A maker of a building-block system wants a remote-controlled tracked chassis on which its customers build their own tank or crane. The maker runs its own lines and tooling, so pieces that other kits can reuse are welcome. It sells 20,000 kits a year at a middle price, and cost matters after function.

Customers are ten and older. They build the chassis by hand without tools, from blocks and closed power units, and should see how drive and steering work. They drive indoors on tables and floors. With the steering left alone, the chassis must run straight. It must also turn on the spot while carrying a model on a rotating top. One obvious button must stop all motors, whatever the radio's software does.

It must fit the system: 8 mm grid; holes 4.9 mm with recesses 6.2 x 0.8 mm; cross axles 4.8 mm over arms 1.8 mm thick; studs 4.8 x 1.8 mm; bricks 9.6 mm and plates 3.2 mm high; gears of module 1.

| Need | Target or limit |
|---|---|
| Length x width x height, over everything | at most 215 x 200 x 90 mm |
| Mass, ready to run | at most 550 g |
| Model on the rotating top | 0.3 kg |
| Studs on the top | at least 50, in a square |
| Rotation of the top | endless, a turn in 10 s or less |
| Speed ahead | at least 0.2 m/s |
| Drift, steering untouched | at most 100 mm in 2 m |
| Turn on the spot, loaded, floor friction up to 0.5 | within 4 s |
| Ground clearance | at least 7 mm |
| Running time, all motors at rated load | at least 25 min |
| Supply | 7.4 V, rechargeable through USB-C |
| Toy safety | EN 71-1, EN IEC 62115 |

---

**What the floor asks of the tracks**

Turning on the spot is the hard case. I take 0.5 kg of chassis and 0.3 kg of model, 7.8 N in all. The weight rests under two wheel lines 136 mm apart. At friction 0.5 the skid moment is 0.5 x 7.8 x 68 = 265 N mm. With track centres 142 mm apart, each track pulls 265 / 142 = 1.9 N. I design for 2 N.

**Running straight without sensors**

| Choice | Option | At the brief's limits | Result |
|---|---|---|---|
| Drive | one motor per track | 2 % speed difference puts it 0.02 / 0.142 x 2² / 2 = 0.28 m off line in 2 m | loses |
| Drive | one motor drives, one steers, through two differentials | gears tie the track speeds together | chosen |
| Track | soft rubber band, friction 0.9 | 3.4 N a track, 0.185 N m at a steering motor rated 0.21, before losses | loses |
| Track | hard snap-together links | 2 N a track, 0.109 N m before losses | chosen |
| Top's motor | upright, on the turntable's axis above the motors | studs at 25 + 11.9 + 44.8 + 9.6 + 1.8 = 93 mm | too high |
| Top's motor | upright, beside them | studs at 81 mm | chosen |

The drive motor turns a middle axle that carries one side gear of each differential. With the carriers still, both sprockets run the same way at the axle's speed. The steering motor turns the carriers in opposite directions, which adds speed to one track and takes it from the other.

When both tracks pull equally, the two carriers are pushed the same way. Their gear link allows only opposite motion, so these pushes cancel in the gears. The steering motor holds only the difference.

**Two motors, two reductions**

Both use the same 130-size brushed motor and planetary stages of 5.33 to 1. I count 90 % efficiency a stage.

- Drive: two stages, 28.4 to 1. At rated load it gives 0.065 N m at 207 rpm. Bevel gears of 12 and 20 teeth bring the sprockets to 124 rpm. At 120 mm of track a turn that is 0.25 m/s.
- Steering: a third stage of 3.6 to 1 makes 102 to 1, which gives 0.21 N m at 58 rpm. The sprockets turn 2 x 20 / 28 = 1.43 times as fast. Two tracks at 2 N need 2 x 2 x 0.0191 x 1.43 = 0.109 N m, so the train may lose almost half. The drive's 28 to 1 would give only 0.065 N m here.

In a spin each track runs at 0.165 m/s, so a full turn takes 2.7 s without slip.

The steering port is limited to 0.67 A. The motor then peaks at 0.31 N m, or 31 N on its 20-tooth gear. About 2.4 mm of tooth width carries this, at 31 / (2.4 x 1 x 0.32) = 40 MPa. Without the limit the motor would stall at 0.49 N m and 64 MPa, about where acetal yields.

**An open gearbox that closes like a sandwich**

Two frames of 11 x 7 cells lie 16 mm apart, middle to middle. Four corner blocks between them hold the gears that mesh with the carriers' crowns. The opening is 40.2 mm wide, and the gears' outer faces span 39.8 mm, which leaves 0.2 mm a side. The mechanism stays in view from above.

Each sprocket sits between an inner and an outer rail, so its axle is held on both sides. The inner rail of 15 holes runs from the gearbox along both side panels and bridges the joint between the outer beams. The sprocket's teeth reach 0.6 mm past the front panel's end, so the panel has a relief 0.8 mm deep.

**Tracks that may hang slack**

Each side has 34 links of 12 mm pitch. Two horns on every link straddle the wheel's teeth, with 0.25 mm a side. Their lane flares to 6.4 mm and gathers a link that comes in 2.7 mm off line.

**The rotating top**

A square with at least 50 studs means 8 x 8, since 7 x 7 gives 49. The platform stands on a ring of 56 teeth, driven by a 16-tooth pinion at 30 rpm. The top makes 8.6 rpm unloaded, and 30 / 3.5 x (1 - 0.06 / 0.22) = 6.2 rpm at its rated 0.19 N m. Friction under 4 N, at a coefficient of 0.3 and 26.5 mm radius, takes 0.03 N m. No wire crosses the joint, so rotation is endless.

**Materials and processes**

At 20,000 kits the plastic pieces are injection moulded, with 0.55° of draft on most walls. Where rotating pieces rub, I mostly pair acetal with nylon or ABS.

| Pieces | Material | Process and its demands |
|---|---|---|
| Frames, beams, panels, bricks, platform, box, wheels, bushes | ABS | moulded; cored walls, slides for level holes |
| Axles, pins, track links | acetal | moulded; axles parted along two arms, slides for pin bores |
| 20-tooth gears, planets, turntable ring | acetal | moulded; gated away from the teeth |
| Differential carriers, 28-tooth idler, pinion, side gears | PA6 | moulded; mesh with acetal |
| Pin blocks, yoke, cross connectors, large motor cases | PA6 | moulded; bearings for acetal |
| Battery cushion | foam | die-cut, self-adhesive |
| Receiver board | FR4 | circuit board |

Bought parts are two 130-size motors, one N20 gear motor, the lithium pack, connectors, leads with moulded stops, switch, screws and the steel pegs of the differentials.

**Power, leads and the stop**

Rated currents are 0.49 + 0.49 + 0.10 = 1.08 A. A pack of 0.55 Ah lasts 0.55 / 1.08 = 0.51 h. With the receiver's 0.25 A in full it is 0.55 / 1.33 = 0.41 h. The button works a latch with its own regulator. It cuts the motor rail without asking the controller.

The motor leads keep their slack in the 16 mm gap between motors and battery box, then arch to ports on its top. A moulded stop in each motor case keeps a pull off the solder joints.

**Assembly and service**

1. The factory closes the three motors and the battery box, and presses the steel pegs into the differentials.
2. The builder snaps bearings and corner blocks into the lower frame, lowers in the middle axle with both differentials, and closes the upper frame.
3. Sprocket axles, motors, turntable and rear towers follow, then rails, panels and wheels.
4. Tracks, platform and plugs come last.

A link snaps out by hand. Two screws open the battery box.

**Check against the brief**

| Target | Verdict |
|---|---|
| Size | met: 193 x 180 x 81 mm |
| Mass | 500 g, estimated; to be weighed |
| 0.3 kg on the top | turning torque met; strength to be tested |
| Studs | met: 64 |
| Rotation of the top | met: endless, 9.6 s a turn even at rated torque |
| Speed | met by calculation: 0.25 m/s at rated load |
| Drift | to be tested; the idle steering motor must hold still |
| Turn on the spot | 2.7 s without slip; to be tested loaded |
| Ground clearance | 8.1 mm under the small motor's case, and 7.1 mm when the wheels sink between two hinges; axle play and sag aren't in this sum: to be measured loaded, and the case raised if it falls short |
| Running time | 30 min for the motors alone, but 24.8 min, a narrow miss, if the receiver draws its full 0.25 A throughout; to be tested, and a more efficient regulator or a larger pack fitted if it falls short |
| 7.4 V, USB-C | pack and socket are in place; charging to be tested |
| Sizes of the block system | missed on track links (recesses 6.0 mm across), sprockets (holes 9 mm from the axle, no recesses) and the turntable's lugs (no recesses on their inner faces), which must be redrawn; beams, frames, axles, studs and bricks met as drawn; the grip of the fits is to be tested |
| Stop button | planned in the circuit; to be tested |
| Assembly without tools | to be tested: push fits by hand; the differentials come assembled |
| Toy safety | to be tested |
| Cost | not costed |

Weak spots that stay open:

- **Dry bearings.** They eat into the steering margin. I estimate 0.17 N m of the rated 0.21 with losses. If a loaded spin takes more, they need grease.
- **Acetal on acetal.** Track hinges run this way dry, and the planets of each large motor's output stage run this way in grease. Wear is still to be measured.
- **A jammed track.** It can pull about 12 N and bring the link clips to 55 MPa, close to yield. Thicker jaws or a lower current limit must come before release.
- **Fine fits.** Cross holes grip by 0.03 mm, which wants moulds held to 0.01 mm. The maker has yet to confirm this.
- **Tooling.** There are 68 different mouldings. That pays only if other kits share the common blocks, which I must ask the maker.

design.py (build123d, millimetres) builds the pieces and their assembly, and ends with product, the parts list, where each made piece names the folder of its shop programs. Its other words: bodies: what moves as one, the first standing still; joins: how the copies of a body hold; joints: a tree, each at 0 in the pose drawn; loops: pins that close a linkage; couples: gears, screws, belts and cables; rolls: how it runs on the floor; cables: drawn only; order: each copy with the way it comes from, and how far; show: about six seconds of the product at work; along: threaded on before the wire is fixed; carries: the load of its use; yearly: how many are made in a year; spec: the ratings, loads, sizes and flows of such a product; drives: what moves each axis; tools: tool points with their payload. Part 1 of 3:

FILE: design.py
"""Tracked building-block chassis: two motors drive and steer it through two differentials, a third turns the platform.

x runs from the sprocket axles to the rear, y across; h is the height above the axles. Every moulding is drawn with its pull along Z.
"""
import functools
import math

from build123d import *


# The block system
U = 8
GAP = 0.1  # each block stands this far inside its cell
THICK = U - 2 * GAP  # along a hole
WIDE = 7.4  # across a beam
HOLE = 4.9
RECESS, RECESS_DEEP = 6.2, 0.8
TUBE = 7  # the wall round a hole
WALL, BEAM_WALL, DECK_WALL = 1, 1.2, 1.3
POCKET_DEEP = 2.9
DRAFT = 0.55
SLOPE = math.tan(math.radians(DRAFT))
GRIP = 0.03  # interference of cross holes and stud seats: the system's own, which a hand can push together; it wants moulds held to 0.01
TIGHT = 0.09  # interference of the fits that nothing else holds
RUN = 0.2  # play of the running fits in motors, tracks and turntable
AXLE, ARM = 4.8, 1.8
LEAD_IN, MOUTH = 0.4, 0.3  # on ends, and on holes
PIN, PIN_BORE, JOURNAL_BORE = 4.8, 3.2, 2.6
LIP, LIP_LONG = 5.5, 0.9  # lips 0.3 proud of the hole, so that they catch
COLLAR, COLLAR_LONG = 6, 1.4
SLIT, SLIT_ROOT, PIN_WINDOW, PIN_RIB = 1, 1.4, 2.2, 2
BUSH, BUSH_WAIST, BUSH_FLANGE = 7.2, 6.6, 0.9
STUD, STUD_HIGH = 4.8, 1.8
PLATE, BRICK = 3.2, 9.6
BRICK_ROOF = 1.2
PANEL_HOLES, PANEL_PAD, PANEL_SLOT = 4, (20, 9, 0.8), 1.9
PANEL_RELIEF = [(0.3, 1.4), (0.8, 1.8), (0.8, 4.6), (0, 5.2)]  # depth, and distance from the panel's middle
DECK_HOLES = [(-U, -2 * U, -90), (0, -2 * U, -90), (-U, -U, 180)]  # x, y and the angle that leads out
STAY_HOLES = [(1.5 * U, U, 0), (1.5 * U, -U, 0), (-1.5 * U, 0, 180)]
YOKE_HOLES, YOKE_END = [(2 * U, U), (2 * U, -U)], 2.5 * U - 2 * GAP
YOKE_SLOT, YOKE_FLOOR = (U - GAP, 1.5 * U + 2 * GAP), 7.1  # the sides of the slot for the drive's bevel gear, and its depth
CHEEK_Y, CHEEK_THICK, CHEEK_AXLES, CHEEK_STUDS = 6.5 * U - GAP, 2.4, (-U / 2, U / 2), (-2.5 * U, 2.5 * U)

# Gears of module 1
PRESSURE = 20
BACKLASH = 0.2
SMALL_TEETH, LARGE_TEETH, CROWN_TEETH, PINION_TEETH, RING_TEETH = 12, 20, 28, 16, 56
BEVEL_THICK, BEVEL_BACK = 3.9, 0.9
SMALL_BEVEL_D, LARGE_BEVEL_D = 13.4, 21.4
SPUR_LAND = 4  # the straight middle of a double-bevel tooth
CROWN_D, CROWN_TOE, CROWN_BACK = 29.2, 24.4, 0.8
CAGE_D, CAGE_LONG, CAGE_WINDOW = 20, 3 * U - 2 * GAP, 2 * U + GAP
PEG, PEG_LONG, PEG_KNURL = 3, 10, 1.8  # a knurled pin
PINION_FACE, PINION_HUB = 4, 6
DIMPLE, DIMPLE_DEEP = 1.2, 0.15  # they sink the scars of a wheel's gates
HUB_GATES, PINION_GATES, RING_GATES, PLANET_GATES = (2.8, 4, 45), (4, 4, 0), (12.5, 3, 0), (1.9, 3, 0)  # radius, count, first angle

# Tracks
LINK_PITCH, LINK_WIDE, LINK_GAP = 12, 38, 0.4
SHOE_UNDER, SHOE_TOP, RIB_TOP = 2.8, 4.2, 5.6  # above the hinge
RIB, RIB_RUN_OUT = 1.4, 3
BAR, CLIP_MOUTH = 2.4, 1.8
CLIP_X = (LINK_PITCH - RUN) / 2  # the play lies behind the bar, so that a pulled track has the true pitch
LUG_R, CLIP_R = SHOE_UNDER - RUN / 2, 2.4  # the lugs bear under the next link's tongue
CLIP_LANE, LUG_LANE, TONGUE = (1.55, 3.05), (3.25, 4.25), 5  # from the link's middle
NOTCH_DEEP = 2.6
HORN_X, HORN_LONG, HORN_DEEP, HORN_ANGLE = -0.1, 5.4, 3.2, 82
FLARE_DEEP, FLARE_MOUTH = 0.6, 3.2  # the lane of the teeth opens from this depth to this half width
SPROCKET_TEETH = 10
SPROCKET_R = LINK_PITCH / 2 / math.sin(math.pi / SPROCKET_TEETH)
SPROCKET_ROOT, SPROCKET_KNEE, SPROCKET_TIP, SPROCKET_FACE = 18.2, 19.9, 20.7, 2.6
TAPER_R, TIP_FACE = 18.8, 1
RIM_R, RIM_WALL = 15, 1.4
RIM_IN, RIM_OUT = 8.5, 4.8  # the outer edge stops short of the side beam
HUB_OFFSET = 1
TRACK_Y = 71
GROUND_RUN = 19.4  # the lower hinges, below the axles
AXLE_Z = GROUND_RUN + RIB_TOP
WHEELBASE = 17 * U
TOP_LINKS, GROUND_LINKS = 12, 14
FIRST_SEAT, WRAPPED_LINKS = 99, 2  # where the upper run meets the sprocket
GROUND_START = -14
REAR_SLOPES = (-28, -58)
SPROCKET_PHASE, IDLER_PHASE = 1.5, 20

# Turntable
TABLE_X, TABLE_FRAME_H = 7 * U, 3 * U
RING_H, RING_FACE = 29, 3.8
DECK_D, DECK_H, DECK_RIM = 51, 37, 0.9
UPPER_FRAME_H = 41
RING_LUG, BASE_LUG = 1.5 * U + GAP, 1.5 * U + 0.9  # the lugs' inner faces
TABLE_BORE = 22.4
HOOK, HOOK_WIDE, HOOK_THICK, HOOK_REACH, HOOK_SEAT = 0.5, 6, 1.2, 1.4, 6.4  # snap hooks
PINION_AT = (60, -36)

# Large motors, along their axis from the front face
MOTOR_D, MOTOR_WIDE = 23.2, 3 * U - 2 * GAP
NOSE_END, TAIL_START, TAIL_WALL, LIP_WINDOW = 22, 6 * U + GAP, 1.4, 9.8
FINE_MODULE, SUN_TEETH, PLANET_TEETH, SLOW_SUN_TEETH = 0.5, 9, 15, 15
ANNULUS_TEETH = SUN_TEETH + 2 * PLANET_TEETH
SUNS = {"drive": (SUN_TEETH, SUN_TEETH), "steer": (SLOW_SUN_TEETH, SUN_TEETH, SUN_TEETH)}  # from the socket inward: 28 and 102 to 1
CHAMBER, SPIDER_D, SPIDER_THICK, STAGE_LONG = 9.3, 17.6, 1.2, 3.8
PLATES = [CHAMBER + GAP + k * STAGE_LONG for k in range(3)]  # the carriers' front faces
PLANET_FACE, PLANET_PEG, OUTPUT_HUB, THRUST_D = 2.4, 2, 7, 8.6
SPIGOT_D, BULKHEAD, BODY_FLATS = 21.2, 20.9, 18
CATCH_Y, CATCH_WIDE, CATCH_THICK, CATCH_LONG = 10.5, 6, 1.1, 9
BARB, BARB_WIDE, BARB_LONG, BARB_AT = 0.6, 2.8, 3, 7
CAN_D, CAN_FLATS, CAN_LONG, CAN_CAP, CAN_BOSS, CAN_SHAFT, CAN_SHAFT_LONG = 20.1, 15.1, 25, 5, 6.1, 2, 4.5  # a motor of size 130
CAN_FACE, CAN_TAG, TAG_LONG = 23, 6.6, 3
MOTOR_PINION_LONG = 2.8
TAIL_ROOM = (2 * CAN_TAG + 5, 7)
WIRE, CELL_WIRE, WIRE_PITCH, WIRE_BEND = 1, 1.1, 1.1, 3.3  # pitch and bends in diameters
NOTCH, LEAD_DEEP = (2, 4.6), 3  # the notch for a lead, and the lead's middle, from the joint of a case
STOP_NECK, STOP_HEAD = 2, (3, 1.2)

# Turntable motor
CASE_TOP, CASE_LONG, CASE_WIDE, CASE_WALL = 3.5 * U - GAP, 14 * PLATE, 2 * U - 2 * GAP, 1.3
N20_WIDE, N20_THICK, N20_GEARS, N20_CAN, N20_SHAFT, N20_FLAT, N20_SHAFT_LONG = 12, 10, 9, 15, 3, 2.5, 10  # a micro gear motor N20
N20_FACE, N20_BOARD, N20_PAD, LEAD_ROOM = 11.6, (9, 9, 0.8), 2, 11.8
N20_LEAD_H = N20_FACE - N20_GEARS - N20_CAN - STOP_HEAD[0] / 2 - 1.5 * GAP
SOCKET_FLOOR, SOCKET_COLLAR = 22.4, 8.4
CASE_POSTS = [(h, y) for h in (3 * U, 2 * U) for y in (U / 2, -U / 2)]  # height, and y from the motor's axis
CASE_SCREW_H, CASE_SCREW_Y, CASE_SCREW_SEAT = 2 * U, 5.5, 2.6
CASE_PEG, CASE_PEG_LONG, CASE_PEG_Y = 1.6, 2, 5.8
SMALL_SCREW, SMALL_SCREW_LONG, SMALL_SCREW_HEAD, SMALL_PILOT = 1.7, 6, 3.2, 1.35

# Battery box, from the middle of its underside
BOX_LONG, BOX_WIDE, BOX_HIGH, BOX_WALL = 8, 4, 3 * BRICK, 1.5
BUTTON_D, BUTTON_Y, BUTTON_TRAVEL = 7, -3, 0.25
BUTTON_FREE, BUTTON_PROUD = 0.4, 0.6  # both take up the scatter of switch, board and shell
LAMP_X = 6.5
CHARGE_Y, USB_SIZE, USB_MOUTH = 4.5, (8.94, 3.26, 6.8), (8.34, 2.56, 6.2)  # an upright USB-C socket
PORT_Y, PORT, PORT_DEEP = 20.5, (13, 7), 0.5
PORTS = {"drive": (-U, PORT_Y), "steer": (U, PORT_Y), "turntable": (-U, -PORT_Y), "spare": (U, -PORT_Y)}
BOARD_Z, BOARD_THICK, BOARD_WIDE, BOARD_LONG, BOSS_HOLE = 20.8, 1.2, 27.6, 59, 6
BOARD_FACE = BOARD_Z + BOARD_THICK
BOARD_SCREWS, BOARD_HOLE = [(-10, -13), (10, 13)], 2.4
BASE_SCREWS = [(0, -3 * U), (0, 3 * U)]
SCREW, SCREW_LONG, SCREW_HEAD, SCREW_PILOT, BOSS = 2.2, 6.5, 4.2, 1.75, 4.6
SCREW_ROOM = 0.6  # under the tip
BASE_SEAT, BASE_LIP = PLATE - BRICK_ROOF, 1.2
CELL_SIZE = (25, 42.5, 11)  # two cells with their protection board and wrap, at their largest
FOAM_WIDE, FOAM_THICK, FOAM_CORNER, FOAM_Y = 14, 9, 1, -1
SOCKET_SIZE, SOCKET_PITCH, PLUG_NOSE, PLUG_FLANGE = (5.9, 4.5, 6), 2, (4.8, 3.2, 4.8), (5.8, 4.5, 2)  # JST PH, two poles, top entry
PLUG_GRIP = (9, 6, 3.4)
CELL_SOCKET_AT, CELL_SOCKET_OFFSET = (8.3, -27.2), 0.5  # its middle pin, and its body's middle from there
CELL_SOCKET, CELL_PITCH, CELL_NOSE, CELL_FLANGE = (9.9, 5.75, 7), 2.5, (8.2, 4.1, 4.9), (9.8, 4.8, 2.8)  # JST XH, three poles, top entry
SWITCH_WIDE, SWITCH_BODY, SWITCH_HIGH, SWITCH_KNOB = 6, 3.5, 4.3, 3.5
VOLTS = 7.4
SENSE_VOLTS, SENSE_OHMS = 0.2, {"drive": 0.15, "steer": 0.3, "turntable": 1, "spare": 0.3}  # they set each port's current limit
PORT_AMPS = {port: SENSE_VOLTS / ohms for port, ohms in SENSE_OHMS.items()}
RATED_AMPS = {"drive": 0.49, "steer": 0.49, "turntable": 0.1}
CAN_VOLTS, CAN_RPM, CAN_RATED, CAN_STALL, CAN_AMPS = 9, 12500, 0.0028, 0.008, 1.3  # N m, and A at stall
N20_VOLTS, N20_RPM, N20_RATED, N20_STALL, N20_AMPS = 6, 30, 0.06, 0.22, 0.4
MESH_YIELD = 0.9  # the share of torque that a stage passes on

# Layout
CARRIER_Y = 3 * U
CARRIER_TILT = 360 / CROWN_TEETH  # the planets stand this far above the level
FRAME_X, FRAME_Y = 3 * U, 5 * U  # the gearbox's walls
UPRIGHT_Y, INNER_RAIL_Y, OUTER_RAIL_Y = 6 * U, 7 * U, 10 * U
PANEL_Y = (INNER_RAIL_Y + OUTER_RAIL_Y) / 2
MOTOR_X, MOTOR_LONG = 3.5 * U, 7 * U
MOTOR_Y, LEAD_SIDE = {"drive": 0, "steer": CARRIER_Y}, {"drive": -1, "steer": 1}
CONNECTOR_Y = (-2 * U, 5 * U)
BOX_X, BOX_H = 14.5 * U, -12
TOWER_X, TOWER_Y = 13.5 * U, 5 * U

X, Y, Z = Vector(1, 0, 0), Vector(0, 1, 0), Vector(0, 0, 1)
ON = (Align.CENTER, Align.CENTER, Align.MIN)
UNDER = (Align.CENTER, Align.CENTER, Align.MAX)


def polar(r, angle):
    return r * math.cos(math.radians(angle)), r * math.sin(math.radians(angle))


def row(count):
    """The middles of count cells of the grid, about zero."""
    return [(k - (count - 1) / 2) * U for k in range(count)]


def turned(points, axis=Axis.Z):
    """A body of revolution from (radius, height) points about Z, or (length, radius) points about X."""
    with BuildPart() as body:
        with BuildSketch(Plane.XZ if axis == Axis.Z else Plane.XY):
            Polygon(*points, align=None)
        revolve(axis=axis)
    return body.part


def drafted(outline, deep):
    """The outline drawn up from z = 0, leaning in by the draft."""
    with BuildPart() as body:
        extrude(outline, deep, taper=DRAFT)
    return body.part


def sunk(outline, top, deep):
    """A drafted pocket with its mouth at z = top."""
    return Pos(0, 0, top) * drafted(outline, deep).mirror(Plane.XY)


def oblong(long, wide, radius=0):
    with BuildSketch() as outline:
        RectangleRounded(long, wide, radius) if radius else Rectangle(long, wide)
    return outline.sketch


def cross(less=0):
    with BuildSketch() as outline:
        Rectangle(AXLE + 1, ARM - less)
        Rectangle(ARM - less, AXLE + 1)
        Circle((AXLE - less) / 2, mode=Mode.INTERSECT)
    return outline.sketch


@functools.cache
def cross_hole(long=THICK, tight=False, blind=False):
    """Standard cross hole for a 4.8 axle, along Z about the origin, with flared mouths; a blind one opens at +Z.

    In a tight one, two flats pinch the axle's tips.
    """
    with BuildPart() as mouth:
        loft([Pos(0, 0, long / 2 - MOUTH) * cross(GRIP), Pos(0, 0, long / 2) * cross(GRIP - 2 * MOUTH)], ruled=True)
    with BuildPart() as hole:
        extrude(cross(GRIP), long / 2, both=True)
        if tight:
            Box(AXLE - TIGHT, U, 2 * long, mode=Mode.INTERSECT)
        add([mouth.part] if blind else [mouth.part, mouth.part.mirror(Plane.XY)])
    return hole.part


@functools.cache
def pin_hole(long=THICK, slope=1.5 * SLOPE, mouths=(MOUTH, MOUTH)):
    """Standard pin hole, 4.9 with a recess of 6.2 and a lead-in at each end, along Z about the origin. It widens by the slope from its middle."""
    seat, past = long / 2 - RECESS_DEEP, long / 2 + GAP

    def half(mouth):
        r = HOLE / 2 + (seat - mouth) * slope
        return [(r, seat - mouth)] * (mouth > 0) + [(r + mouth, seat), (RECESS / 2 - 2 * slope, seat), (RECESS / 2, past), (0, past)]

    return turned([(r, -z) for r, z in half(mouths[0])[::-1]] + ([(HOLE / 2, 0)] if slope else []) + half(mouths[1]))


def level_hole(long=THICK, inner_mouth=MOUTH):
    """A pin hole along X, straight, as a slide forms it."""
    return Rot(0, 90, 0) * pin_hole(long, 0, (inner_mouth, MOUTH))


def gate_places(radius, count, angle):
    return [polar(radius, angle + k * 360 / count) for k in range(count)]


def dimples(gates, z):
    return [Pos(x, y, z) * Cylinder(DIMPLE / 2, 2 * DIMPLE_DEEP, mode=Mode.PRIVATE) for x, y in gate_places(*gates)]


def eased(d, z0, z1, ends=(MOUTH, MOUTH)):
    """A cylinder along Z with its ends chamfered; a negative end flares out, as the mouth of a bore."""
    r, (a, b) = d / 2, ends
    return turned([(0, z0), (r - a, z0)] + [(r, z0 + abs(a))] * (a != 0) + [(r, z1 - abs(b))] * (b != 0) + [(r - b, z1), (0, z1)])


# Beams, frames and connectors


def make_beam(holes):
    with BuildPart() as beam:
        with BuildSketch():
            SlotCenterToCenter((holes - 1) * U, WIDE)
        extrude(amount=THICK / 2, taper=DRAFT)
        with BuildSketch(Plane.XY.offset(THICK / 2)):
            Rectangle((holes - 1) * U, WIDE - 2 * BEAM_WALL)
            with GridLocations(U, U, holes, 1):
                Circle(WIDE / 2, mode=Mode.SUBTRACT)
        extrude(amount=-POCKET_DEEP, mode=Mode.SUBTRACT)
        mirror(about=Plane.XY)
        with GridLocations(U, U, holes, 1):
            add(pin_hole(), mode=Mode.SUBTRACT)
    return beam.part


def make_beam_2():
    return make_beam(2)


def make_beam_3():
    return make_beam(3)


def make_beam_5():
    return make_beam(5)


def make_beam_9():
    return make_beam(9)


def make_beam_11():
    return make_beam(11)


def make_beam_15():
    return make_beam(15)


def frame_holes(long, wide, ears=0):
    """The upright holes of a frame, and the level ones as (x, y, the angle that leads out)."""
    x, y = row(long)[-1], row(wide)[-1]
    upright = {(u, s * y) for u in row(long)[::2] for s in (1, -1)}
    level = [(u, s * y, 90 * s) for u in row(long)[1::2] + [t * (x + k * U) for t in (1, -1) for k in range(1, ears + 1)] for s in (1, -1)]
    if wide == 5:
        return sorted(upright), level + [(s * x, v, 90 - 90 * s) for v in row(3) for s in (1, -1)]
    upright |= {(s * x, v) for v in row(wide)[::2] for s in (1, -1)}
    return sorted(upright), level + [(s * x, v, 90 - 90 * s) for v in row(wide)[1::2] for s in (1, -1)]


def frame_cell(pocket):
    """What one level hole takes from a frame, with the outside toward +X. Its inner recess is open below, for the mould's core."""
    with BuildPart() as recess:
        with Locations((RECESS_DEEP / 2 - GAP - THICK / 2, 0, -THICK / 2)):
            add(drafted(oblong(RECESS_DEEP + 2 * (GAP + THICK * SLOPE), RECESS + THICK * SLOPE + 0.02), THICK))
        with BuildSketch(Plane.YZ):
            Rectangle(2 * U, U, align=(Align.CENTER, Align.MIN))
            Circle(RECESS / 2 + 0.02, mode=Mode.SUBTRACT)
        extrude(amount=-U, mode=Mode.SUBTRACT)
    with BuildPart() as cell:
        add([level_hole(inner_mouth=0), recess.part])
    if not pocket:
        return cell.part
    with BuildPart() as pockets:
        with Locations((0, 0, THICK / 2)):
            Box(THICK - 2.4, U + 0.6, POCKET_DEEP, align=UNDER)
        with Locations((0.35, 0, -THICK / 2)):
            Box(THICK - 3.1, U + 0.6, POCKET_DEEP, align=ON)
        Cylinder(TUBE / 2, U, rotation=(0, 90, 0), mode=Mode.SUBTRACT)
    return cell.part + pockets.part


def arm(long, high, thick):
    """A bar along X with round ends, long between their centres; its sides lean in from z = 0."""
    with BuildPart() as bar:
        add(drafted(oblong(long + high + 1, thick), high / 2))
        mirror(about=Plane.XY)
        with BuildSketch(Plane.XZ):
            SlotCenterToCenter(long, high)
        extrude(amount=thick, both=True, mode=Mode.INTERSECT)
    return bar.part


def make_frame(long, wide, ears=0):
    upright, level = frame_holes(long, wide, ears)
    x, y = row(long)[-1], row(wide)[-1]
    with BuildPart() as frame:
        add(drafted(oblong(long * U - 2 * GAP, wide * U - 2 * GAP, 0 if ears else THICK / 2), THICK / 2))
        add(sunk(oblong(2 * x - THICK + 0.07, 2 * y - THICK + 0.07), THICK / 2, THICK / 2), mode=Mode.SUBTRACT)
        mirror(about=Plane.XY)
        if ears:
            with Locations(*[(s * (x + (ears + 0.6) * U / 2), t * y) for s in (1, -1) for t in (1, -1)]):
                add(arm((ears - 0.6) * U, THICK, THICK))
        with Locations(*upright):
            add(pin_hole(), mode=Mode.SUBTRACT)
        for u, v, way in level:
            with Locations(Location((u, v, 0), way)):
                add(frame_cell(wide != 5 or abs(u) < x), mode=Mode.SUBTRACT)
    return frame.part


def make_gearbox_frame():
    return make_frame(11, 7)


def make_h_frame():
    return make_frame(7, 5, ears=2)


def make_upper_frame():
    return make_frame(7, 5)


def make_connector(pattern):
    """Three cells along X: o is a pin hole along Z, + a barrel with a cross hole along Y."""
    eyes = [x for x, kind in zip(row(3), pattern) if kind == "o"]
    barrels = [x for x, kind in zip(row(3), pattern) if kind == "+"]
    with BuildPart() as connector:
        with BuildSketch():
            with Locations(*[(x, 0) for x in eyes]):
                Circle(WIDE / 2)
            with Locations(((eyes[0] + eyes[-1]) / 2, 0)):
                Rectangle(max(eyes[-1] - eyes[0], 1), WIDE - 2 * WALL)
        extrude(amount=THICK / 2, taper=DRAFT)
        start = 0 if pattern[0] == "o" else -U
        with Locations(*[((start + U) / 2, side * (THICK / 2 - 0.6)) for side in (1, -1)]):
            add(arm(U - start, WIDE, 1.2))  # cheeks
        Box(2 * U, THICK - 1, WALL, align=ON)  # web
        mirror(about=Plane.XY)
        with Locations(*[Location((x, 0, 0), (90, 0, 0)) for x in barrels]):
            Cylinder(BUSH_WAIST / 2, THICK - 1)
            add(cross_hole(), mode=Mode.SUBTRACT)
        with Locations(*[(x, 0) for x in eyes]):
            add(pin_hole(), mode=Mode.SUBTRACT)
    return connector.part


def make_upright_connector():
    return make_connector("oo+")


def make_cross_connector():
    return make_connector("+o+")


def yoke_slot(wide):
    front, rear = YOKE_SLOT
    return Pos((front + rear) / 2, 0, 0) * sunk(oblong(rear - front, wide), 0, YOKE_FLOOR)


def make_bearing_yoke():
    """The post at x = 0 carries the middle axle."""
    high, end, (front, rear) = 1.5 * U - GAP, YOKE_END, YOKE_SLOT
    cores = [(THICK / 2 - RUN, front - DECK_WALL, -TUBE / 2), (THICK / 2 - RUN, end - DECK_WALL, -YOKE_FLOOR - DECK_WALL),
             (rear + DECK_WALL, end - DECK_WALL, -TUBE / 2)]
    with BuildPart() as yoke:
        add(drafted(oblong(THICK, THICK), high))
        with BuildSketch(Plane.YZ):
            SlotCenterToCenter(2 * U, THICK, rotation=90)
        extrude(amount=U, both=True, mode=Mode.INTERSECT)
        with Locations(((end - THICK / 2) / 2, 0, 0)):
            add(sunk(oblong(end + THICK / 2, THICK), 0, high))  # keel
        Cylinder(WIDE / 2, front, rotation=(0, 90, 0), align=ON)  # boss
        with Locations(Location(((rear + end) / 2, 0, 0), 90)):
            add(arm(2 * U, WIDE, end - rear))
        add(yoke_slot(2 * U), mode=Mode.SUBTRACT)
        for x0, x1, top in cores:
            with Locations(((x0 + x1) / 2, 0, -high)):
                add(drafted(oblong(x1 - x0, THICK - 2 * DECK_WALL - 0.2), high + top), mode=Mode.SUBTRACT)
        add(level_hole(), rotation=(0, 0, 90), mode=Mode.SUBTRACT)
        with Locations(*[Location((0, 0, z), (0, -90, 0)) for z in (U, -U)]):
            add(cross_hole(THICK, blind=True), mode=Mode.SUBTRACT)
        add(eased(HOLE, THICK / 2, end, (0, -MOUTH)), rotation=(0, 90, 0), mode=Mode.SUBTRACT)
        with Locations(*YOKE_HOLES):
            add(frame_cell(False), mode=Mode.SUBTRACT)
    return yoke.part


def make_side_panel():
    """Four holes along Y through two cells; slots from below take the lips of pins that end half way."""
    long = (PANEL_HOLES - 1) * U
    with BuildPart() as panel:
        with BuildSketch():
            Rectangle(long + THICK, 2 * U - 2 * GAP)
            with Locations((-(long + THICK) / 2, 0)):  # flared room for the sprocket's teeth and their end play
                Polygon(*PANEL_RELIEF, *[(x, -y) for x, y in PANEL_RELIEF[::-1]], align=None, mode=Mode.SUBTRACT)
        extrude(amount=THICK / 2, taper=DRAFT)
        mirror(about=Plane.XY)
        with BuildSketch(Plane.XY.offset(THICK / 2)):
            with Locations((2, 0)):
                Rectangle(*PANEL_PAD[:2])
        extrude(amount=PANEL_PAD[2], taper=50)
        with GridLocations(U, U, PANEL_HOLES, 1):
            add(level_hole(2 * U - 2 * GAP), rotation=(0, 0, 90), mode=Mode.SUBTRACT)
        for x in row(PANEL_HOLES):
            run_out = math.copysign(1, x) * (abs(x) > U)
            with Locations((x + run_out, 0, -THICK / 2)):
                add(drafted(oblong(RECESS + 2 * abs(run_out), PANEL_SLOT), THICK - WALL), mode=Mode.SUBTRACT)
    return panel.part


def make_deck_panel():
    """A flat lid, three cells by five, with two pin holes in its -Y edge and one in its -X edge."""
    long, wide, hollow = 3 * U - 2 * GAP, 5 * U - 2 * GAP, THICK - BRICK_ROOF + GAP
    x, y, seat = long / 2 - DECK_WALL, wide / 2 - DECK_WALL, RECESS_DEEP + GAP
    pockets = [  # round the two blocks that hold the holes
        (-x, x, -U / 2, y),
        (-U / 2 - seat, x, -1.5 * U - seat, 0),
        (U / 2 + 0.6, x, -y, 0),
        (-long / 2 - 1, 0, -1.5 * U - seat, -1.5 * U + 0.4),
    ]
    with BuildPart() as panel:
        with Locations((0, 0, -THICK / 2)):
            add(drafted(oblong(long, wide), THICK))
        for x0, x1, y0, y1 in pockets:
            with Locations(((x0 + x1) / 2, (y0 + y1) / 2, -THICK / 2)):
                add(drafted(oblong(x1 - x0, y1 - y0), hollow), mode=Mode.SUBTRACT)
        with Locations(*[Location((x, y, 0), way) for x, y, way in DECK_HOLES]):
            add(frame_cell(False), mode=Mode.SUBTRACT)
        with Locations((U + 1, U + 1.5, THICK / 2)):
            Box(U, 0.6, 0.4, mode=Mode.SUBTRACT)
    return panel.part


def make_stay_panel():
    """A tray, four cells by three, that stands the motors' near rear corner on the rail."""
    long, wide, hollow = 4 * U - 2 * GAP, 3 * U - 2 * GAP, THICK - BRICK_ROOF
    x, y, seat, block = long / 2 - DECK_WALL, wide / 2 - DECK_WALL, U + RECESS_DEEP + GAP, U / 2 + 0.2
    pockets = [(-seat, seat, -y, y), (0, x, block - U, U - block), (-x, 0, block, y), (-x, 0, -y, -block)]
    with BuildPart() as panel:
        with Locations((0, 0, -THICK / 2)):
            add(drafted(oblong(long, wide), THICK))
        for x0, x1, y0, y1 in pockets:
            with Locations(((x0 + x1) / 2, (y0 + y1) / 2, -THICK / 2)):
                add(drafted(oblong(x1 - x0, y1 - y0), hollow), mode=Mode.SUBTRACT)
        with Locations(*[Location((x, y, 0), way) for x, y, way in STAY_HOLES]):
            add(frame_cell(False), mode=Mode.SUBTRACT)
    return panel.part


def make_cam_plate():
    holes = [(0, 0), (U, 0), (0, -U)]
    with BuildPart() as plate:
        with BuildSketch():
            Polygon(*holes[::-1], align=None)
            offset(amount=WIDE / 2)
        extrude(amount=U / 4 - GAP / 2, both=True)
        with Locations(*holes):
            add(cross_hole(U / 2 - GAP), mode=Mode.SUBTRACT)
    return plate.part


def make_sleeve():
    with BuildPart() as sleeve:
        Cone(WIDE / 2 + 0.1, WIDE / 2 + 0.1 - THICK / 2 * SLOPE, THICK / 2, align=ON)
        mirror(about=Plane.XY)
        add(pin_hole(), mode=Mode.SUBTRACT)
    return sleeve.part


def make_bush():
    """Along X."""
    half = [(THICK / 2 - BUSH_FLANGE, BUSH_WAIST / 2), (THICK / 2 - BUSH_FLANGE, BUSH / 2), (THICK / 2, BUSH / 2), (THICK / 2, 0)]
    with BuildPart() as bush:
        add(turned([(-x, r) for x, r in half[::-1]] + half, Axis.X))
        add(cross_hole(), rotation=(0, 90, 0), mode=Mode.SUBTRACT)
    return bush.part


def make_half_bush():
    with BuildPart() as bush:
        Cylinder(BUSH / 2, U / 2 - GAP)
        chamfer(bush.edges().filter_by(GeomType.CIRCLE), 0.25)
        add(cross_hole(U / 2 - GAP), mode=Mode.SUBTRACT)
    return bush.part


# Axles and pins, all along X


def axle_rod(start, end):
    r = AXLE / 2
    with BuildPart() as rod:
        extrude(Plane.YZ.offset(start) * cross(), end - start)
        add(turned([(start, 0), (end, 0), (end, r - LEAD_IN), (end - 2 * LEAD_IN, r + LEAD_IN), (start + 2 * LEAD_IN, r + LEAD_IN),
                    (start, r - LEAD_IN)], Axis.X), mode=Mode.INTERSECT)
    return rod.part


def make_axle(cells):
    return axle_rod(GAP - cells * U / 2, cells * U / 2 - GAP)


def make_axle_2():
    return make_axle(2)


def make_axle_3():
    return make_axle(3)


def make_axle_4():
    return make_axle(4)


def make_axle_5():
    return make_axle(5)


def make_axle_6():
    return make_axle(6)


def make_axle_7():
    return make_axle(7)


def pin_lips(tip):
    """Two lips of the pin's own section, set out from the slit, so that they pass the hole when the halves spring in. Both flanks are ramps."""
    r, out = PIN / 2, (LIP - PIN) / 2
    lip = turned([(tip, 0), (tip, r - out), (tip - LEAD_IN, r), (tip - LIP_LONG, r - out), (tip - LIP_LONG, 0)], Axis.X)
    return [Pos(0, s * out, 0) * lip for s in (1, -1)]


@functools.cache
def pin_end(cells=1, smooth=False):
    """A split pin from x = 0, with half a collar at its root and lips at its tip.

    A friction pin has four ribs that take the play out of the hole, and a window in each cell that lets ribs and lips spring: the lips pass
    with 10 N going in and 8 N coming out. A smooth one is a gear's journal, with a thicker wall and no window.
    """
    tip, crest = cells * U - GAP, (HOLE + TIGHT - PIN_RIB) / 2
    with BuildPart() as end:
        add(turned([(0, 0), (tip, 0), (tip, PIN / 2 - LEAD_IN), (tip - LEAD_IN, PIN / 2), (COLLAR_LONG / 2, PIN / 2), (COLLAR_LONG / 2, COLLAR / 2),
                    (0, COLLAR / 2)], Axis.X))
        add(pin_lips(tip))
        if not smooth:
            with BuildSketch(Plane.YZ.offset(SLIT_ROOT + 0.2)):
                with PolarLocations(crest, 4, 45):
                    Circle(PIN_RIB / 2)
            extrude(amount=cells * U - 2 * SLIT_ROOT - 0.6)
        add(pin_bore(cells, smooth=smooth), mode=Mode.SUBTRACT)
        with BuildSketch():
            with Locations((tip, 0)):
                SlotOverall(2 * (U - GAP - SLIT_ROOT) if smooth else U, SLIT)
            if not smooth:
                with Locations(*[((k + 0.5) * U - GAP, 0) for k in range(cells)]):
                    RectangleRounded(U - 2 * SLIT_ROOT - 0.4, PIN_WINDOW, 0.5)
        extrude(amount=U, both=True, mode=Mode.SUBTRACT)
    return end.part


def pin_bore(cells=1, past=0, smooth=False):
    start, tip, r = COLLAR_LONG / 2 + 0.3, cells * U + past, (JOURNAL_BORE if smooth else PIN_BORE) / 2
    return turned([(start, 0), (tip, 0), (tip, r + past * SLOPE), (start, r - (cells * U - start) * SLOPE)], Axis.X)


def make_pin():
    with BuildPart() as pin:
        add(pin_end())
        mirror(about=Plane.YZ)
    return pin.part


def make_long_pin():
    with BuildPart() as pin:
        add(pin_end(2))
        add(pin_end(), rotation=(0, 0, 180))
    return pin.part


def make_axle_pin(cells=1, smooth=False):
    with BuildPart() as pin:
        add(pin_end(smooth=smooth))
        add(axle_rod(GAP - cells * U, 0.9))
    return pin.part


def make_smooth_axle_pin():
    return make_axle_pin(smooth=True)


def make_long_axle_pin():
    return make_axle_pin(2, smooth=True)


def make_half_pin():
    with BuildPart() as pin:
        add(pin_end())
        Cylinder(STUD / 2, STUD_HIGH, rotation=(0, -90, 0), align=ON)
        chamfer(pin.faces().sort_by(Axis.X)[0].edges(), 0.3)
    return pin.part


def make_bush_pin():
    r, waist, flange = BUSH / 2, BUSH_WAIST / 2, 1.2
    with BuildPart() as pin:
        add(pin_end(2))
        add(turned([(-THICK, 0), (0, 0), (0, r), (-flange, r), (-flange, waist), (flange - THICK, waist), (flange - THICK, r), (-THICK, r)], Axis.X))
        with Locations((GAP + 0.5, 0, 0)):
            add(turned([(-0.6, PIN / 2), (0.6, PIN / 2), (0.6, r), (-0.6, r)], Axis.X), mode=Mode.SUBTRACT)  # no collar
        with Locations(Location((-(THICK + WALL) / 2, 0, 0), (0, -90, 0))):
            add(cross_hole(THICK - WALL, blind=True), mode=Mode.SUBTRACT)
    return pin.part


def make_eye_pin(ways=(0,)):
    with BuildPart() as pin:
        Cone(WIDE / 2, WIDE / 2 - THICK / 2 * SLOPE, THICK / 2, align=ON)
        mirror(about=Plane.XY)
        for way in ways:
            with Locations(Rot(0, 0, way) * Pos(U / 2, 0, 0)):
                Cylinder(COLLAR / 2, U / 2 - 1, rotation=(0, -90, 0), align=ON)
                add(pin_end())
        add(pin_hole(), mode=Mode.SUBTRACT)
    return pin.part


def make_double_eye_pin():
    return make_eye_pin((0, 180))


def make_pin_block():
    """Two eyes along Z with a pin to each side of both, and a hole along X between them."""
    with BuildPart() as block:
        with BuildSketch():
            SlotCenterToCenter(2 * U, THICK, rotation=90)
        extrude(amount=THICK / 2, taper=DRAFT)
        with BuildSketch(Plane.XY.offset(THICK / 2)):
            Rectangle(THICK - 2 * WALL, 2 * U)
            with GridLocations(U, 2 * U, 1, 2):
                Circle(TUBE / 2, mode=Mode.SUBTRACT)
            Rectangle(U, TUBE, mode=Mode.SUBTRACT)
        extrude(amount=-POCKET_DEEP, mode=Mode.SUBTRACT)
        mirror(about=Plane.XY)
        with Locations(*[Pos(0, y, 0) * Rot(0, 0, way) * Pos(U / 2, 0, 0) for y in (U, -U) for way in (0, 180)]):
            Cylinder(COLLAR / 2, 1.2, rotation=(0, -90, 0), align=ON)
            add(pin_end())
        with GridLocations(U, 2 * U, 1, 2):
            add(pin_hole(), mode=Mode.SUBTRACT)
        add(level_hole(), mode=Mode.SUBTRACT)
    return block.part


# Bricks, plates and tiles


def stud(at=(0, 0, 0)):
    x, y, z = at
    return Pos(x, y, z) * turned([(0, 0), (STUD / 2, 0), (STUD / 2, STUD_HIGH - 0.2), (STUD / 2 - 0.2, STUD_HIGH), (0, STUD_HIGH)])


def stud_tube(deep):
    """The tube between four studs; its bore takes a stud too."""
    outside, inside, lean = U / math.sqrt(2) - STUD / 2 + GRIP, (STUD - GRIP) / 2, deep * SLOPE * (deep > 3)
    return turned([(inside, 0), (outside, 0), (outside + lean, deep), (inside - lean, deep)])


def stud_room(long, wide, deep):
    outline = oblong((long - 1) * U + STUD - GRIP, (wide - 1) * U + STUD - GRIP)
    with BuildPart() as room:
        extrude(outline, deep, taper=DRAFT * (deep > 3))
    return room.part


def make_block(long, wide, high, studs=True):
    with BuildPart() as block:
        add(drafted(oblong(long * U - 2 * GAP, wide * U - 2 * GAP), high))
        add(stud_room(long, wide, high - BRICK_ROOF), mode=Mode.SUBTRACT)
        with GridLocations(U, U, long - 1, wide - 1):
            add(stud_tube(high - BRICK_ROOF))
        if studs:
            with GridLocations(U, U, long, wide):
                add(stud((0, 0, high)))
    return block.part


def make_platform():
    return make_block(8, 8, BRICK)


def make_base_plate():
    """A plate with a cheek at each end. The cheeks hang it on the rear axles and on a half pin in each rail, which they splice."""
    long, edge, axles = 6 * U - 2 * GAP, 6 * U - GAP, PLATE - BOX_H
    with BuildPart() as cheek:
        with Locations((0, (edge - WALL + CHEEK_Y) / 2)):
            add(drafted(oblong(long, CHEEK_Y - edge + WALL), PLATE))
        with Locations((0, CHEEK_Y - CHEEK_THICK / 2)):
            add(drafted(oblong(long, CHEEK_THICK), axles + WIDE / 2))
        with Locations(*[Location((x, CHEEK_Y - CHEEK_THICK / 2, axles), (-90, 0, 0)) for x in CHEEK_AXLES]):
            add(cross_hole(CHEEK_THICK, blind=True), mode=Mode.SUBTRACT)
        with Locations(*[Location((x, CHEEK_Y, axles), (90, 0, 0)) for x in CHEEK_STUDS]):
            Cylinder((STUD - GRIP) / 2, CHEEK_THICK, align=ON, mode=Mode.SUBTRACT)
    with BuildPart() as plate:
        add([make_block(6, 12, PLATE), cheek.part, cheek.part.mirror(Plane.XZ)])
    return plate.part


def make_plate():
    return make_block(6, 2, PLATE)


def make_brick():
    return make_block(6, 2, BRICK)


def make_tile():
    return make_block(2, 2, PLATE, studs=False)


def make_axle_brick():
    """A brick with two blind cross holes in its +Y side."""
    with BuildPart() as brick:
        add(make_brick())
        with Locations((0, 3.2, STUD_HIGH + GAP)):
            add(sunk(oblong(2 * U + TUBE - 0.1, U + 0.9), BRICK - STUD_HIGH - 0.6, BRICK - STUD_HIGH - 0.6))
        with Locations(*[Location((x, U / 2 - GAP, BRICK - U / 2), (-90, 0, 0)) for x in row(2)]):
            add(cross_hole(U, blind=True), mode=Mode.SUBTRACT)
    return brick.part


# Gears


def gear_outline(teeth, module=1, cone=0, pressure=PRESSURE, tip=1, root=1.25, thin=BACKLASH / 2):
    """Involute teeth, one of them on +X. With a pitch cone: the section of a bevel gear through its pitch circle. tip and root count in modules."""
    lean, angle = math.radians(cone), math.radians(pressure)
    pitch = teeth * module / 2
    virtual = pitch / math.cos(lean)
    base = virtual * math.cos(angle)

    def flank(r):
        roll = math.acos(min(base / r, 1))
        half = (math.pi * module / 2 - thin) / (2 * virtual) + math.tan(angle) - angle - math.tan(roll) + roll
        return r * math.cos(lean) / (1 - (r - virtual) * math.sin(lean) * math.tan(lean) / pitch), math.degrees(half / math.cos(lean))

    low, high = virtual - root * module, virtual + tip * module
    start = low if base < low + 0.15 * module else base
    curve = [flank(r) for r in (start, (2 * start + high) / 3, high)]
    foot, step = flank(low), 360 / teeth
    with BuildSketch() as outline:
        with BuildLine():
            for a in (k * step for k in range(teeth)):
                for side in (1, -1):
                    ThreePointArc(*[polar(r, a + side * half) for r, half in curve])
                    if start > low:
                        Line(polar(foot[0], a + side * foot[1]), polar(curve[0][0], a + side * curve[0][1]))
                Line(polar(curve[2][0], a - curve[2][1]), polar(curve[2][0], a + curve[2][1]))
                Line(polar(foot[0], a + foot[1]), polar(foot[0], a + step - foot[1]))
        make_face()
    return outline.sketch


def coned(outline, pitch_z, apex_z, z0, z1):
    """Teeth from z0 to z1 that have their true size at pitch_z and run toward the apex."""
    with BuildPart() as teeth:
        loft([Pos(0, 0, z) * outline.scale((apex_z - z) / (apex_z - pitch_z), about=(0, 0, 0)) for z in (z0, z1)], ruled=True)
    return teeth.part


def make_bevel(teeth, d, bore=None, thin=BACKLASH / 2):
    """Its back lies on z = 0 and its pitch circle half way up."""
    pitch_z = U / 4
    with BuildPart() as gear:
        add(coned(gear_outline(teeth, cone=45, tip=0.9, root=1.1, thin=thin), pitch_z, pitch_z + teeth / 2, BEVEL_BACK, BEVEL_THICK))
        Cone(d / 2, d / 2 - BEVEL_THICK * SLOPE, BEVEL_THICK, align=ON, mode=Mode.INTERSECT)
        Cylinder(d / 2, BEVEL_BACK, align=ON)
        if teeth > SMALL_TEETH:
            with Locations((0, 0, BEVEL_THICK)):
                add(turned([(BUSH / 2, -2), (teeth / 2 - 4.2, -2), (teeth / 2 - 4.2, 1), (BUSH / 2, 1)]), mode=Mode.SUBTRACT)
        if bore:
            add(eased(bore, 0, BEVEL_THICK, (-MOUTH, -MOUTH)), mode=Mode.SUBTRACT)
        else:
            with Locations((0, 0, BEVEL_THICK / 2)):
                add(cross_hole(BEVEL_THICK), mode=Mode.SUBTRACT)
    return gear.part


def make_small_bevel():
    return make_bevel(SMALL_TEETH, SMALL_BEVEL_D)


def make_planet_bevel():
    return make_bevel(SMALL_TEETH, SMALL_BEVEL_D, bore=PEG + RUN)  # round bore


def make_large_bevel():
    return make_bevel(LARGE_TEETH, LARGE_BEVEL_D, thin=0.3)


def make_double_bevel(teeth):
    outline = gear_outline(teeth)
    with BuildPart() as gear:
        extrude(outline, SPUR_LAND / 2)
        add(coned(outline, SPUR_LAND / 2, SPUR_LAND / 2 + CROWN_TEETH / 2 * teeth / LARGE_TEETH, SPUR_LAND / 2, THICK / 2))
        with BuildSketch(Plane.XY.offset(THICK / 2)):
            Circle(teeth / 2 - 3.7)
            Circle(BUSH / 2, mode=Mode.SUBTRACT)
            with PolarLocations(0, 2, 45):
                Rectangle(teeth, 1.4, mode=Mode.SUBTRACT)
            with PolarLocations(0, 2, 135):
                Rectangle(teeth, 1.4, mode=Mode.SUBTRACT)
        extrude(amount=-POCKET_DEEP, mode=Mode.SUBTRACT)
        mirror(about=Plane.XY)
        add([cross_hole(), *dimples(HUB_GATES, THICK / 2)], mode=Mode.SUBTRACT)
    return gear.part


def make_double_bevel_20():
    return make_double_bevel(LARGE_TEETH)


def make_double_bevel_28():
    return make_double_bevel(CROWN_TEETH)


def make_pinion():
    with BuildPart() as gear:
        extrude(gear_outline(PINION_TEETH), PINION_FACE / 2, both=True)
        with BuildSketch():
            Circle(5.4)
            Circle(BUSH / 2, mode=Mode.SUBTRACT)
            Rectangle(2 * U, 2.6, mode=Mode.SUBTRACT)
            Rectangle(2.6, 2 * U, mode=Mode.SUBTRACT)
        extrude(amount=U, both=True, mode=Mode.SUBTRACT)
        with BuildSketch():
            Circle(BUSH / 2 - 0.2)
            SlotOverall(10.4, 2.4)
            SlotOverall(10.4, 2.4, rotation=90)
        extrude(amount=PINION_HUB / 2, both=True)
        add([cross_hole(PINION_HUB, tight=True), *dimples(PINION_GATES, -PINION_HUB / 2)], mode=Mode.SUBTRACT)
    return gear.part


def cage_window(deep=U + 3):
    """Half the carrier's window, from y = 0 toward +Y."""
    return Rot(-90, 0, 0) * sunk(oblong(CAGE_WINDOW + 2 * deep * SLOPE, CAGE_WINDOW + 2 * deep * SLOPE), deep, deep)


def make_differential_carrier():
    """The crown is at +Z, the windows open along Y, and the planet's peg is pressed through the +X bar into the middle block."""
    end, pitch_z, cone = CAGE_LONG / 2, LARGE_TEETH / 2, math.degrees(math.atan2(CROWN_TEETH, LARGE_TEETH))
    face, back = CAGE_WINDOW / 2 + 0.15, CAGE_LONG / 2 - CROWN_BACK
    with BuildPart() as crown:
        add(coned(gear_outline(CROWN_TEETH, cone=cone, pressure=24, tip=0.8, root=1), pitch_z, 0, face, back))
        add(turned([(0, face), (CROWN_D / 2 - 0.03, face), (CROWN_D / 2, back), (0, back)]), mode=Mode.INTERSECT)
        add(turned([(CAGE_D / 2 - 1, face), (CROWN_TOE / 2, face), (CROWN_TOE / 2 - 0.6, face + 1.7), (CAGE_D / 2 - 1, face + 1.7)]), mode=Mode.SUBTRACT)
        with Locations((0, 0, back)):
            Cylinder(CROWN_D / 2, CROWN_BACK, align=ON)
    with BuildPart() as cage:
        Cone(CAGE_D / 2 - CAGE_LONG * SLOPE / 2, CAGE_D / 2 + CAGE_LONG * SLOPE / 2, CAGE_LONG)
        add(crown.part)
        add([cage_window(), cage_window().mirror(Plane.XZ)], mode=Mode.SUBTRACT)
        with Locations((-U / 2 - 0.2, 0, 0)):
            Box(U + 0.4, 5.6, THICK)  # the block between the axles' ends
        with Locations((-U / 2, 2.8, 0), (-U / 2, -2.8, 0)):
            Box(U - 2.4, 4.4, THICK - 2.4, mode=Mode.SUBTRACT)
        with Locations((U - BEVEL_THICK - 2 * GAP, 0, 0)):
            Cylinder(PEG / 2 + 1.1, U / 2 + 0.4, rotation=(0, 90, 0), align=UNDER)  # the peg's inner seat
        with Locations((CAGE_D / 2 - PEG_LONG - GAP, 0, 0)):
            Cylinder((PEG - TIGHT) / 2, PEG_LONG + 1, rotation=(0, 90, 0), align=ON, mode=Mode.SUBTRACT)
        with BuildSketch(Plane.XY.offset(end), Plane.XY.offset(2 - end)):
            Circle(CAGE_D / 2 - 1.6)
            Circle(BUSH / 2 + 0.2, mode=Mode.SUBTRACT)
        extrude(amount=-2, mode=Mode.SUBTRACT)
        add([eased(HOLE, U - GAP, end, (0, -MOUTH)), eased(HOLE, -end, GAP - U, (-MOUTH, 0))], mode=Mode.SUBTRACT)
    return cage.part


def make_planet_peg():
    """The knurl at z = 0 bites into the carrier's bar."""
    with BuildPart() as peg:
        Cylinder(PEG / 2, PEG_LONG, align=ON)
        chamfer(peg.edges().filter_by(GeomType.CIRCLE), 0.2)
        with BuildSketch():
            with PolarLocations(PEG / 2, 12):
                Rectangle(0.2, 0.2, rotation=45)
        extrude(amount=PEG_KNURL, mode=Mode.SUBTRACT)  # its crests, 3.2 across, are drawn at the pin's size
    return peg.part


# Tracks


def clip_pocket():
    """The room between the two jaws of a clip, about its hinge. It runs up to the shoe, so that the jaws are long enough to spring."""
    with BuildSketch() as pocket:
        Circle((BAR + RUN) / 2)
        Rectangle(BAR + RUN, SHOE_UNDER, align=(Align.CENTER, Align.MIN))
        fillet(pocket.vertices().group_by(Axis.Y)[-1], 0.4)
    return pocket.sketch


def make_track_link():
    """The hinges lie along Y at z = 0: a cross bar at -X, two clips at +X. The tread faces +Z.

    Two horns straddle the wheel's teeth, and their flared lane gathers a link that comes in 2.7 off line.
    """
    half, long, tongue = LINK_PITCH / 2, LINK_PITCH - LINK_GAP, NOTCH_DEEP - LINK_GAP / 2
    with BuildPart() as link:
        with BuildSketch(Plane.XY.offset(SHOE_UNDER)):
            Rectangle(long, LINK_WIDE)
        extrude(amount=SHOE_TOP - SHOE_UNDER)
        for x, start in ((-long / 2 + 1.3, TONGUE + 0.6), (0, U), (long / 2 - 1.9, 0)):
            with BuildSketch(Plane.YZ.offset(x)):
                Polygon((start, SHOE_TOP), (LINK_WIDE / 2, SHOE_TOP), (LINK_WIDE / 2 - RIB_RUN_OUT, RIB_TOP), (start, RIB_TOP), align=None)
                mirror(about=Plane.YZ)
            extrude(amount=RIB / 2, both=True)
        with Locations((0, U, SHOE_TOP), (0, -U, SHOE_TOP)):
            Cylinder(WIDE / 2 + 0.2, RIB_TOP - SHOE_TOP, align=ON)
        with Locations((0, 0, SHOE_TOP)):
            Box(RIB, U + 1, 0.7, align=ON)
            Cone(2.2, 1.6, 1.1, align=ON)
        with Locations((half, 0, SHOE_UNDER)):
            Box(2 * tongue, 2 * TONGUE, SHOE_TOP - SHOE_UNDER + 0.7, align=ON)
        with Locations((-half, 0, SHOE_UNDER)):
            Box(2 * NOTCH_DEEP, 2 * TONGUE + LINK_GAP, U, align=ON, mode=Mode.SUBTRACT)
        for side in (1, -1):
            with BuildSketch(Plane.XZ.offset(side * sum(LUG_LANE) / 2)):
                with Locations((-half, 0)):
                    Circle(LUG_R)
                Polygon((-half, -1.5), (-0.5, -1.5), (0.5, SHOE_UNDER), (NOTCH_DEEP - half, SHOE_UNDER), (NOTCH_DEEP - half, 1.5), (-half, 1.5),
                        align=None)
            extrude(amount=(LUG_LANE[1] - LUG_LANE[0]) / 2, both=True)
            with BuildSketch(Plane.XZ.offset(side * sum(CLIP_LANE) / 2)):
                with Locations((CLIP_X, 0)):
                    Circle(CLIP_R)
                    Rectangle(2 * CLIP_R, SHOE_UNDER, align=(Align.CENTER, Align.MIN))
                    add(clip_pocket(), mode=Mode.SUBTRACT)
                    Polygon((-CLIP_MOUTH / 2, 0), (-CLIP_MOUTH / 2, -1.2), (-1.6, -CLIP_R), (1.6, -CLIP_R), (CLIP_MOUTH / 2, -1.2),
                            (CLIP_MOUTH / 2, 0), align=None, mode=Mode.SUBTRACT)
            extrude(amount=(CLIP_LANE[1] - CLIP_LANE[0]) / 2, both=True)
            with BuildSketch(Plane.XZ.offset(side * (CLIP_LANE[0] + LUG_LANE[1]) / 2)):  # horn
                with Locations((HORN_X, SHOE_UNDER)):
                    Trapezoid(HORN_LONG, SHOE_UNDER + HORN_DEEP, HORN_ANGLE, rotation=180, align=(Align.CENTER, Align.MIN))
            extrude(amount=(LUG_LANE[1] - CLIP_LANE[0]) / 2, both=True)
        with BuildSketch(Plane.YZ):
            Polygon((-FLARE_MOUTH, -HORN_DEEP), (FLARE_MOUTH, -HORN_DEEP), (CLIP_LANE[0], -FLARE_DEEP), (-CLIP_LANE[0], -FLARE_DEEP), align=None)
        extrude(amount=LINK_PITCH, both=True, mode=Mode.SUBTRACT)
        with Locations((-half, 0, 0)):
            Cylinder(BAR / 2, 2 * LUG_LANE[0] + 1, rotation=(90, 0, 0))
        with Locations((0, U, RIB_TOP), (0, -U, RIB_TOP)):
            Cylinder(HOLE / 2, RIB_TOP - SHOE_UNDER, align=UNDER, mode=Mode.SUBTRACT)
            Cylinder(RECESS / 2 - 0.1, RECESS_DEEP, align=UNDER, mode=Mode.SUBTRACT)
    return link.part

def make_sprocket():
    """The teeth lie about z = 0, and +Z points away from the hull."""
    web = SPROCKET_FACE / 2 - 0.7
    inner, lean_in, lean_out = RIM_R - RIM_WALL, 2 * SLOPE * RIM_IN, 2 * SLOPE * RIM_OUT
    with BuildPart() as wheel:
        with BuildSketch():
            Circle(SPROCKET_ROOT)
            with PolarLocations(0, SPROCKET_TEETH):
                Polygon((SPROCKET_ROOT - 0.4, -2.4), (SPROCKET_KNEE, -1.75), (SPROCKET_TIP, -0.9), (SPROCKET_TIP, 0.9), (SPROCKET_KNEE, 1.75),
                        (SPROCKET_ROOT - 0.4, 2.4), align=None)
            Circle(RIM_R - 0.5, mode=Mode.SUBTRACT)
        extrude(amount=SPROCKET_FACE / 2, both=True)
        flank = [(0, SPROCKET_FACE / 2), (TAPER_R, SPROCKET_FACE / 2), (SPROCKET_TIP + GAP, TIP_FACE / 2)]
        add(turned([(r, -z) for r, z in flank] + flank[::-1]), mode=Mode.INTERSECT)
        add(turned([(inner, 0), (inner + lean_in, -RIM_IN), (RIM_R - lean_in, -RIM_IN), (RIM_R, 0), (RIM_R - lean_out, RIM_OUT),
                    (inner + lean_out, RIM_OUT)]))
        Cylinder(RIM_R - 0.5, 2 * web)
        with BuildSketch(Plane.XY.offset(-HUB_OFFSET)):
            Circle(BUSH / 2 + 0.4)
            with PolarLocations(U + 1, 6):
                Circle(TUBE / 2)
            with PolarLocations(U + 1, 6, 30):
                Rectangle(10.4, 1.1)
        extrude(amount=U / 4 - GAP / 2, both=True)
        with PolarLocations(U + 1, 6):
            Cylinder(HOLE / 2, U, mode=Mode.SUBTRACT)
        with Locations((0, 0, -HUB_OFFSET)):
            add(cross_hole(U / 2 - GAP), mode=Mode.SUBTRACT)
    return wheel.part


# Turntable


def lug_pair(inner, centre, foot, under):
    """Two lugs that stand up from z = foot, and what their three level holes and their coring from z = under take away."""
    outer, high = 2.5 * U - GAP, centre + WIDE / 2 + GAP - foot
    places = [(0, s * (inner + outer) / 2) for s in (1, -1)]
    with BuildPart() as lugs:
        with Locations(*[(x, y, foot) for x, y in places]):
            add(drafted(oblong(3 * U - 2 * GAP, outer - inner), high))
    with BuildPart() as cores:
        with Locations(*[(x, y, under) for x, y in places]):
            add(drafted(oblong(2 * U, outer - inner - 3), centre - 1.2 - under))
        with Locations(*[Location((x, 0, centre), (90, 0, 0)) for x in row(3)]):
            Cylinder(TUBE / 2, 2 * outer, mode=Mode.SUBTRACT)
        with Locations(*[Location((x, 0, centre), 90) for x in row(3)]):
            add(level_hole(2 * outer))
    return lugs.part, cores.part


def make_turntable_ring():
    """z = 0 is the face that slides on the base."""
    deck, bore, rim = DECK_H - RING_H - GAP, TABLE_BORE / 2, DECK_D / 2
    floor, hollow = deck - DECK_RIM, deck - DECK_RIM - 1.6
    lugs, holes = lug_pair(RING_LUG, UPPER_FRAME_H - RING_H, floor, hollow)
    with BuildPart() as ring:
        extrude(gear_outline(RING_TEETH, tip=1.1), RING_FACE)
        add(turned([(0, RING_FACE), (rim, RING_FACE), (rim - 0.3, deck), (rim - 1.4, deck), (rim - 1.4, floor), (0, floor)]))
        add(turned([(bore + 2, 0), (rim - 1.6, 0), (rim - 1.6 - hollow * SLOPE, hollow), (bore + 2 + hollow * SLOPE, hollow)]), mode=Mode.SUBTRACT)
        add(turned([(0, 0), (bore + HOOK, 0), (bore, HOOK), (bore + 0.06, HOOK_SEAT), (bore + HOOK + 0.2, HOOK_SEAT), (bore + HOOK + 0.2, deck),
                    (0, deck)]), mode=Mode.SUBTRACT)
        add(lugs)
        add([holes, *dimples(RING_GATES, 0)], mode=Mode.SUBTRACT)
    return ring.part


def make_turntable_base():
    """Drawn with its lugs up; z = 0 is the face that the ring slides on, and the hub with its two hooks hangs below it."""
    disc = RING_H - TABLE_FRAME_H - THICK / 2
    hub, catch = (TABLE_BORE - RUN) / 2, HOOK_SEAT + RUN
    neck, tip = hub - catch * SLOPE, -catch - HOOK_REACH
    lugs, holes = lug_pair(BASE_LUG, RING_H - TABLE_FRAME_H, disc, 0)
    with BuildPart() as hooks:
        add(turned([(neck - 0.5, -catch), (hub + HOOK + GAP, -catch), (hub + HOOK + GAP, -catch - 0.5), (neck, tip), (hub - HOOK_THICK, tip),
                    (hub - HOOK_THICK, -catch)]))
        Box(4 * U, HOOK_WIDE, 4 * U, mode=Mode.INTERSECT)
    with BuildPart() as base:
        Cylinder(RING_TEETH / 2 - 1.5, disc, align=ON)
        add(lugs)
        add(holes, mode=Mode.SUBTRACT)
        add(turned([(0, 0), (0, -catch), (neck, -catch), (hub, 0)]))
        add(turned([(0, -catch), (hub - HOOK_THICK, -catch), (hub - HOOK_THICK - 0.1, disc), (0, disc)]), mode=Mode.SUBTRACT)
        add(hooks.part)
        with Locations((0, HOOK_WIDE / 2 + 0.7, tip), (0, -HOOK_WIDE / 2 - 0.7, tip)):
            add(drafted(oblong(4 * U, 1.6), -tip), mode=Mode.SUBTRACT)
    return base.part


# Large motors


def motor_section():
    with BuildSketch() as outline:
        Circle(MOTOR_D / 2)
        Rectangle(MOTOR_WIDE - 0.1, U)
        Rectangle(U, MOTOR_WIDE - 0.1)
    return outline.sketch


def motor_end():
    """The end of a motor from z = 0, with its parting at z = 4: two tubes along X, still without their holes and the window for the lips of their pins."""
    with BuildPart() as end:
        with BuildSketch(Plane.YZ):
            with Locations((0, U / 2)):
                SlotCenterToCenter(2 * U, THICK)
        extrude(amount=MOTOR_WIDE / 2, both=True)
        add(sunk(oblong(U, MOTOR_WIDE - 0.1), U / 2, THICK / 2))
    return end.part


def motor_end_holes():
    with BuildPart() as holes:
        with Locations((0, U, U / 2), (0, -U, U / 2)):
            add(level_hole(MOTOR_WIDE))
            Cylinder(LIP / 2 + 0.1, LIP_WINDOW, rotation=(0, 90, 0))
        with Locations((0, U, 0), (0, -U, 0)):
            add(drafted(oblong(LIP_WINDOW + 0.1, LIP + 0.3), U / 2))
    return holes.part


def lip_room(side, out=0):
    """The slot in a motor's nose that takes the lips of a front pin."""
    outward = (Align.MIN if side > 0 else Align.MAX, Align.CENTER, Align.MIN)
    return Pos(side * (U - LIP / 2 - GAP), 0, U - GAP - RECESS_DEEP) * Box(U + out, LIP + 0.3, 1.2, align=outward)


def catches(joint, root=0):
    """Two springy loops that reach from an end of the motor over the barbs of its body."""
    with BuildPart() as loops:
        with Locations(*[(0, s * (CATCH_Y + CATCH_THICK / 2), joint - root) for s in (1, -1)]):
            add(drafted(oblong(CATCH_WIDE, CATCH_THICK), CATCH_LONG + root))
        add(catch_windows(joint), mode=Mode.SUBTRACT)
    return loops.part


def catch_windows(joint, out=2):
    with BuildPart() as windows:
        with Locations(*[(0, s * (CATCH_Y + out / 2), joint + BARB_AT) for s in (1, -1)]):
            Box(BARB_WIDE + RUN, out, BARB_LONG + 0.5, align=UNDER)
    return windows.part


def make_motor_nose():
    lips, ring = [lip_room(1), lip_room(-1)], CHAMBER + SPIDER_THICK + GAP
    annulus = [Pos(0, 0, z) * gear_outline(ANNULUS_TEETH, FINE_MODULE, tip=1.1 + lean / FINE_MODULE, root=0.75 - lean / FINE_MODULE, thin=-0.06 - 2 * lean)
               for z, lean in ((ring, 0), (BULKHEAD, (BULKHEAD - ring) * SLOPE))]
    crest = (ANNULUS_TEETH / 2 - 0.75) * FINE_MODULE
    with BuildPart() as nose:
        add(motor_end())
        with Locations((0, 0, U / 2)):
            add(drafted(motor_section(), NOSE_END - U / 2))
        add(motor_end_holes(), mode=Mode.SUBTRACT)
        with Locations((U, 0, 0), (-U, 0, 0)):
            add(turned([(0, 0), (RECESS / 2, 0), (RECESS / 2, GAP + RECESS_DEEP), (HOLE / 2 + U * SLOPE, GAP + RECESS_DEEP), (HOLE / 2, U),
                        (0, U)]), mode=Mode.SUBTRACT)
        add(lips, mode=Mode.SUBTRACT)
        add(turned([(0, 0), (OUTPUT_HUB / 2, 0), (OUTPUT_HUB / 2 + CHAMBER * SLOPE, CHAMBER), (SPIDER_D / 2 + 0.25, CHAMBER),
                    (crest - 0.05, BULKHEAD - LEAD_IN), (crest + 2 * LEAD_IN, BULKHEAD),
                    (SPIGOT_D / 2, BULKHEAD), (SPIGOT_D / 2 + GAP, NOSE_END), (0, NOSE_END)]), mode=Mode.SUBTRACT)
        loft(annulus, ruled=True, mode=Mode.SUBTRACT)
        add(catches(NOSE_END, NOSE_END - BULKHEAD))
    return nose.part
